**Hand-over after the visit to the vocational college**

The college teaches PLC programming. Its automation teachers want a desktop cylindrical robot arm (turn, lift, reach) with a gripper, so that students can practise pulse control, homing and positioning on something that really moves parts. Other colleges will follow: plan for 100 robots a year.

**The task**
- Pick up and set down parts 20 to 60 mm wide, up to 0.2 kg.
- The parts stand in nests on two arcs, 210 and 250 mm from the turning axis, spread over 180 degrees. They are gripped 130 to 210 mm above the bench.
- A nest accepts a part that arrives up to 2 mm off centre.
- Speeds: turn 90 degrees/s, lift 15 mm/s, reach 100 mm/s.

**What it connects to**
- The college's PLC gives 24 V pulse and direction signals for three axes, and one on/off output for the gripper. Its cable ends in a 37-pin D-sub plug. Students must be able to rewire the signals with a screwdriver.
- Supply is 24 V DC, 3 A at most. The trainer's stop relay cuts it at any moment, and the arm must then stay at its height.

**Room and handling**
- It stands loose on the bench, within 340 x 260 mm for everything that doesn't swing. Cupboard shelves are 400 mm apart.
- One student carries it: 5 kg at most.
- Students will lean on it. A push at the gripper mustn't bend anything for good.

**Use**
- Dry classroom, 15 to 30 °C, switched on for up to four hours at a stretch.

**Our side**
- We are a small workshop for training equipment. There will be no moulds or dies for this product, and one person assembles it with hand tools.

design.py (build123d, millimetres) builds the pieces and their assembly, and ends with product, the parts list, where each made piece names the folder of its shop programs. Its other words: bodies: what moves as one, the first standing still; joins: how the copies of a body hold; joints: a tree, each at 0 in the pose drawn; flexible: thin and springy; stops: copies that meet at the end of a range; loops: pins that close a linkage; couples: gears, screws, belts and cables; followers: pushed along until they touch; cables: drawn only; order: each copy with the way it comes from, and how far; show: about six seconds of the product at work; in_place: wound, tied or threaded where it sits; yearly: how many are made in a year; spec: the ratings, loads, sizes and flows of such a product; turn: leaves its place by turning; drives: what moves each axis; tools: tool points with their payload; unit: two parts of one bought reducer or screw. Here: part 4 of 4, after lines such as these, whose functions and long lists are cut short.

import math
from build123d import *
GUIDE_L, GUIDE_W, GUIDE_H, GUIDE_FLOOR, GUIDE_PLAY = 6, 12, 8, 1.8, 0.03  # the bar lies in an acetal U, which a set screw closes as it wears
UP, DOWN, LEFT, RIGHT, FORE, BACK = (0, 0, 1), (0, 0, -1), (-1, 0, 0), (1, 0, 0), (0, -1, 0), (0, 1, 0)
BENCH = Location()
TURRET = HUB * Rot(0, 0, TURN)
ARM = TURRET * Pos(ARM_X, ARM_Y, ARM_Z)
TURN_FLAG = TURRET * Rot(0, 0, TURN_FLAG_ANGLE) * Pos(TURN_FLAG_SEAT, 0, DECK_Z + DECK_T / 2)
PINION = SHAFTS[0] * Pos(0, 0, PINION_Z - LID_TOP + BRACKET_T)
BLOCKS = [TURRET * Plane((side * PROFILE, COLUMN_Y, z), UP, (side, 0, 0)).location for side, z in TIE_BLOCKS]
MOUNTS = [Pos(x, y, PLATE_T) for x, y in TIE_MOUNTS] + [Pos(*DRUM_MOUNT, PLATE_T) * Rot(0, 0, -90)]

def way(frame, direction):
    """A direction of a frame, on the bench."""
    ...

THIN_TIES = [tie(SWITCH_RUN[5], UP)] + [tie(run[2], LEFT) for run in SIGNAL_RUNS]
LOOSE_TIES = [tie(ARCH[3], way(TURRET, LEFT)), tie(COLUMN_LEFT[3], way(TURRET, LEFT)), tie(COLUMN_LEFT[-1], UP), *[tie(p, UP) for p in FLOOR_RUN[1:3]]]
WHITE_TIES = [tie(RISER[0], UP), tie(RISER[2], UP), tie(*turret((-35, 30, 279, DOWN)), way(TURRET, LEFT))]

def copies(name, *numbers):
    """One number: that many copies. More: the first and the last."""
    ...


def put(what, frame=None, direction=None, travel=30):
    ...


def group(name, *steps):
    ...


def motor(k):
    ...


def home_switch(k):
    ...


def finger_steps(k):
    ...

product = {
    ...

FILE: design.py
    "order": [
        group("lid", put("Drum lid-1"), put(copies("Lid insert", 8), BENCH, DOWN), put(["Bearing outer race-1", "Bearing balls-1", "Bearing inner race-1"], BENCH, DOWN),
              put("Outer clamp ring-1", BENCH, DOWN), put(copies("Ring screw", 4), BENCH, DOWN), put(motor(1), BENCH, DOWN, 50), put([*copies("Turn motor screw", 2), *copies("Turn motor hexagon screw", 2)], BENCH, UP),
              put("Motor plug-1", BENCH, RIGHT), put(home_switch(1), BENCH, UP), put(copies("Switch screw", 2), BENCH, UP), put(copies("Switch nut", 2), BENCH, DOWN)),
        group("turntable", put("Deck-1"), put(copies("Deck insert", 2), BENCH, DOWN), put("Flag insert-1", TURN_FLAG, RIGHT), put("Column foot-1", BENCH, DOWN), put(motor(2), BENCH, DOWN, 40), put(copies("Lift motor screw", 4), BENCH, UP),
              put("Motor plug-2", TURRET, BACK), put("Column-1", BENCH, UP), put(copies("Column screw, nylon patch", 2), BENCH, DOWN, 50), put("Turn gear-1", BENCH, DOWN, 50), put(copies("Deck screw", 2), BENCH, DOWN)),
        group("pedestal", put("@lid"), put("@turntable", BENCH, UP, 50),
              put("Inner clamp ring-1", BENCH, DOWN, 50), put(copies("Hub screw, nylon patch", 4), BENCH, DOWN, 80), {"put": ["Post tie-1"], "in_place": "tied"}, put("Turn flag-1", TURN_FLAG, RIGHT), put("Flag screw-1", TURN_FLAG, RIGHT),
              group("pinion", put("Pinion-1"), put("Pinion insert-1", PINION, BACK)), put("@pinion", BENCH, UP), put("Pinion set screw, nylon patch-1", PINION, BACK, 12),
              put("Drum-1", BENCH, DOWN, 40), put(copies("Lid screw", 4), BENCH, DOWN, 60)),
        group("carriage", put("Lift carriage-1"), put(copies("Carriage insert", 2), TURRET, FORE), put("Lead nut-1", BENCH, DOWN, 60), put(copies("Lead nut screw", 4), BENCH, DOWN, 60), put("Lift flag-1", BENCH, UP),
              put(copies("Gib insert", 4), TURRET, BACK), put(copies("Gib", 2), TURRET, BACK), put(copies("Gib screw, nylon patch", 4), TURRET, BACK)),
        group("cap", put("Column cap-1"), put(copies("Switch nut", 3, 4), BENCH, DOWN), put(home_switch(2), TURRET, RIGHT), put(copies("Switch screw", 3, 4), TURRET, RIGHT)),
        group("adapter", put("Gripper adapter-1"), put(copies("Adapter insert", 2), ARM, LEFT)),
        group("servo", put(["Servo case-1", "Servo middle-1", "Servo output-1"]), put(copies("Standoff", 4), BENCH, DOWN), put(copies("Servo washer", 4), ARM, LEFT), put(copies("Servo screw", 4), BENCH, UP, 40)),
        group("gripper", put("Gripper frame-1"), put(copies("Roof nut", 3), BENCH, DOWN, 10), put("Pivot clinch nut-1", BENCH, UP, 10), put("@adapter", ARM, RIGHT), put("Slide bar-1", ARM, RIGHT),
              put([*copies("Frame screw", 2), "Bar screw, thread lock-1"], ARM, LEFT, 60), {"put": ["@servo"], "path": [[0, 0, 3.1], [v * 50 for v in way(ARM, LEFT)]]},
              put("Servo horn-1", BENCH, DOWN), put("Horn screw, thread lock-1", BENCH, DOWN), put(copies("Standoff washer", 4), BENCH, DOWN), put(copies("Standoff screw", 4), BENCH, DOWN),
              put("Drive link-1", BENCH, DOWN), put(copies("Drive link screw, thread lock", 2), BENCH, DOWN),
              put(copies("Pivot bush", 3), BENCH, DOWN), put(["Idle link-1", *copies("Plain link", 2)], BENCH, DOWN), put(copies("Pivot washer", 2), BENCH, DOWN),
              put("Idle pivot screw, thread lock-1", BENCH, DOWN), put(copies("Pivot screw", 2), BENCH, UP), put(copies("Pivot nut", 2), BENCH, DOWN), *finger_steps(1), *finger_steps(2)),
        group("reach motor", put("Motor plate-1"), put(motor(3), ARM, BACK), put([*copies("Reach motor screw", 2), *copies("Reach motor sunk screw", 2)], ARM, FORE), put("Pulley-1", ARM, FORE),
              put("Pulley set screw, thread lock-1", BENCH, DOWN)),
        group("holder", put("Switch holder-1"), put(copies("Switch nut", 5, 6), ARM, BACK), put(home_switch(3), ARM, FORE), put(copies("Switch screw", 5, 6), ARM, FORE)),
        group("front plate", put("Front plate-1"), put("Guide insert-1", ARM, BACK), {"put": ["Bar guide-1"], "path": [[0, 0, GUIDE_H + 0.1], [v * 20 for v in way(ARM, RIGHT)]]}, put("Guide set screw, nylon patch-1", ARM, BACK)),

        group("arm", put("Arm-1"), put(["Arm nut-1", "Stop nut-1"], ARM, LEFT, 60), put("Arm nut-2", ARM, RIGHT, 140), put("Stop set screw-1", BENCH, DOWN),
              put("@front plate", ARM, LEFT), put("Front plate screw-1", ARM, LEFT), put("Idler bolt-1", ARM, BACK), put("Idler washer-1", ARM, FORE), put(["Idler-1", "Idler sleeve-1"], ARM, FORE),
              put("Idler washer-2", ARM, FORE), put("Idler nut-1", ARM, FORE), put("@gripper", ARM, LEFT, 200), put("Belt clamp-1", ARM, RIGHT, 60), put("Clamp screw, nylon patch-1", ARM, RIGHT, 50),
              put("Motor plate nut-1", ARM, RIGHT, 40), put(["Motor plate nut-2", "Holder nut-1"], ARM, RIGHT), put("@reach motor", ARM, BACK, 40), put(copies("Motor plate washer", 2), ARM, BACK, 50),
              put(copies("Motor plate screw", 2), ARM, BACK, 50),
              {"put": ["Belt-1"], "in_place": "threaded"}, put("@holder", ARM, FORE), put("Holder screw-1", ARM, FORE), put("Motor plug-3", BENCH, UP),
              put(copies("Arm bracket", 2), BENCH, UP), put(copies("Arm screw", 2), BENCH, UP)),
        group("cover", put("Control box cover-1"), put(["Potentiometer-1", "Potentiometer shaft-1"], BENCH, DOWN, 17), put("Panel nut-1", BENCH, UP), put(["Knob-1", "Knob cap-1"], BENCH, UP),
              put("Push button-1", BENCH, LEFT, 15), put("Panel nut-2", BENCH, RIGHT)),
        put("Base plate-1"), put(copies("Tie mount", len(MOUNTS)), BENCH, UP), put(copies("Tie mount screw", len(MOUNTS)), BENCH, UP), {"put": ["Drum tie-1"], "in_place": "tied"}, put("@pedestal", BENCH, UP), put(copies("Drum screw", 4), BENCH, UP, 310),
        put(copies("Tie block nut", len(BLOCKS)), BENCH, UP, 200),
        *[put(copies(name, *numbers), TURRET, side) for numbers, side in (((1, 3), LEFT), ((4, 5), RIGHT)) for name in ("Tie block", "Tie block screw")],
        put("Coupling-1", BENCH, UP), put("Coupling set screw, thread lock-1", TURRET, FORE), put("@carriage", BENCH, UP, 130), put("Lead screw-1", BENCH, UP, 200), put("Coupling set screw, thread lock-2", TURRET, FORE),
        put("@cap", BENCH, UP), put(copies("Cap screw", 2), BENCH, UP),
        put("Control box floor-1", BENCH, UP), put(copies("Box screw", 2), BENCH, UP), put("Servo board-1", BENCH, UP), put(copies("Board screw", 4), BENCH, UP),
        {"put": ["Large cable tie-3"], "in_place": "tied"}, put("@cover", BENCH, UP, 15), put(copies("Cover screw", 2), BENCH, BACK),
        put("DIN rail-1", BENCH, UP), put(copies("Rail screw", 2), BENCH, UP), put("End clamp-1", BENCH, RIGHT, 150),
        put(["Terminal carrier-1", "Terminal card-1", "Terminal blocks-1", "PLC socket-1", "PLC socket contacts-1"], BENCH, RIGHT, 140), put("End clamp-2", BENCH, RIGHT),
        *[put([f"Stepper driver-{k}", f"Driver plugs-{k}", f"Driver switches-{k}"], BENCH, UP, 100) for k in (1, 2, 3)], put(copies("Driver screw", 6), BENCH, UP, 90),
        put("@arm", ARM, FORE, 50), put(copies("Bracket screw", 2), ARM, FORE),
        put(["Servo plug-1", "Switch plug-2"], TURRET, LEFT, 60), put("Switch plug-3", TURRET, BACK, 60), put("Servo plug-2", BENCH, BACK, 60), put("Switch plug-1", BENCH, UP, 60),
        {"put": [*copies("Mount tie", 2), "Servo tie-1", *copies("Column tie", 4), "Arm tie-1", *copies("Small cable tie", len(THIN_TIES)), *copies("Cable tie", len(LOOSE_TIES)), *copies("Large cable tie", 2),
                 *copies("White cable tie", len(WHITE_TIES))], "in_place": "tied"},
    ],
    "show": [
        {"move": {"reach": 90, "lift": -45, "turn": -35}, "seconds": 3}, {"move": {"grip": 50}, "seconds": 0.5},
        {"move": {"lift": -20, "reach": 20, "turn": 75}, "seconds": 1.8},
        {"move": {"reach": 85, "lift": -36}, "seconds": 1.1}, {"move": {"grip": 0}, "seconds": 0.5},
    ],
    "spec": {"grams": 3700, "volts": 24, "watts": 72, "size": [None, None, 329]},
}
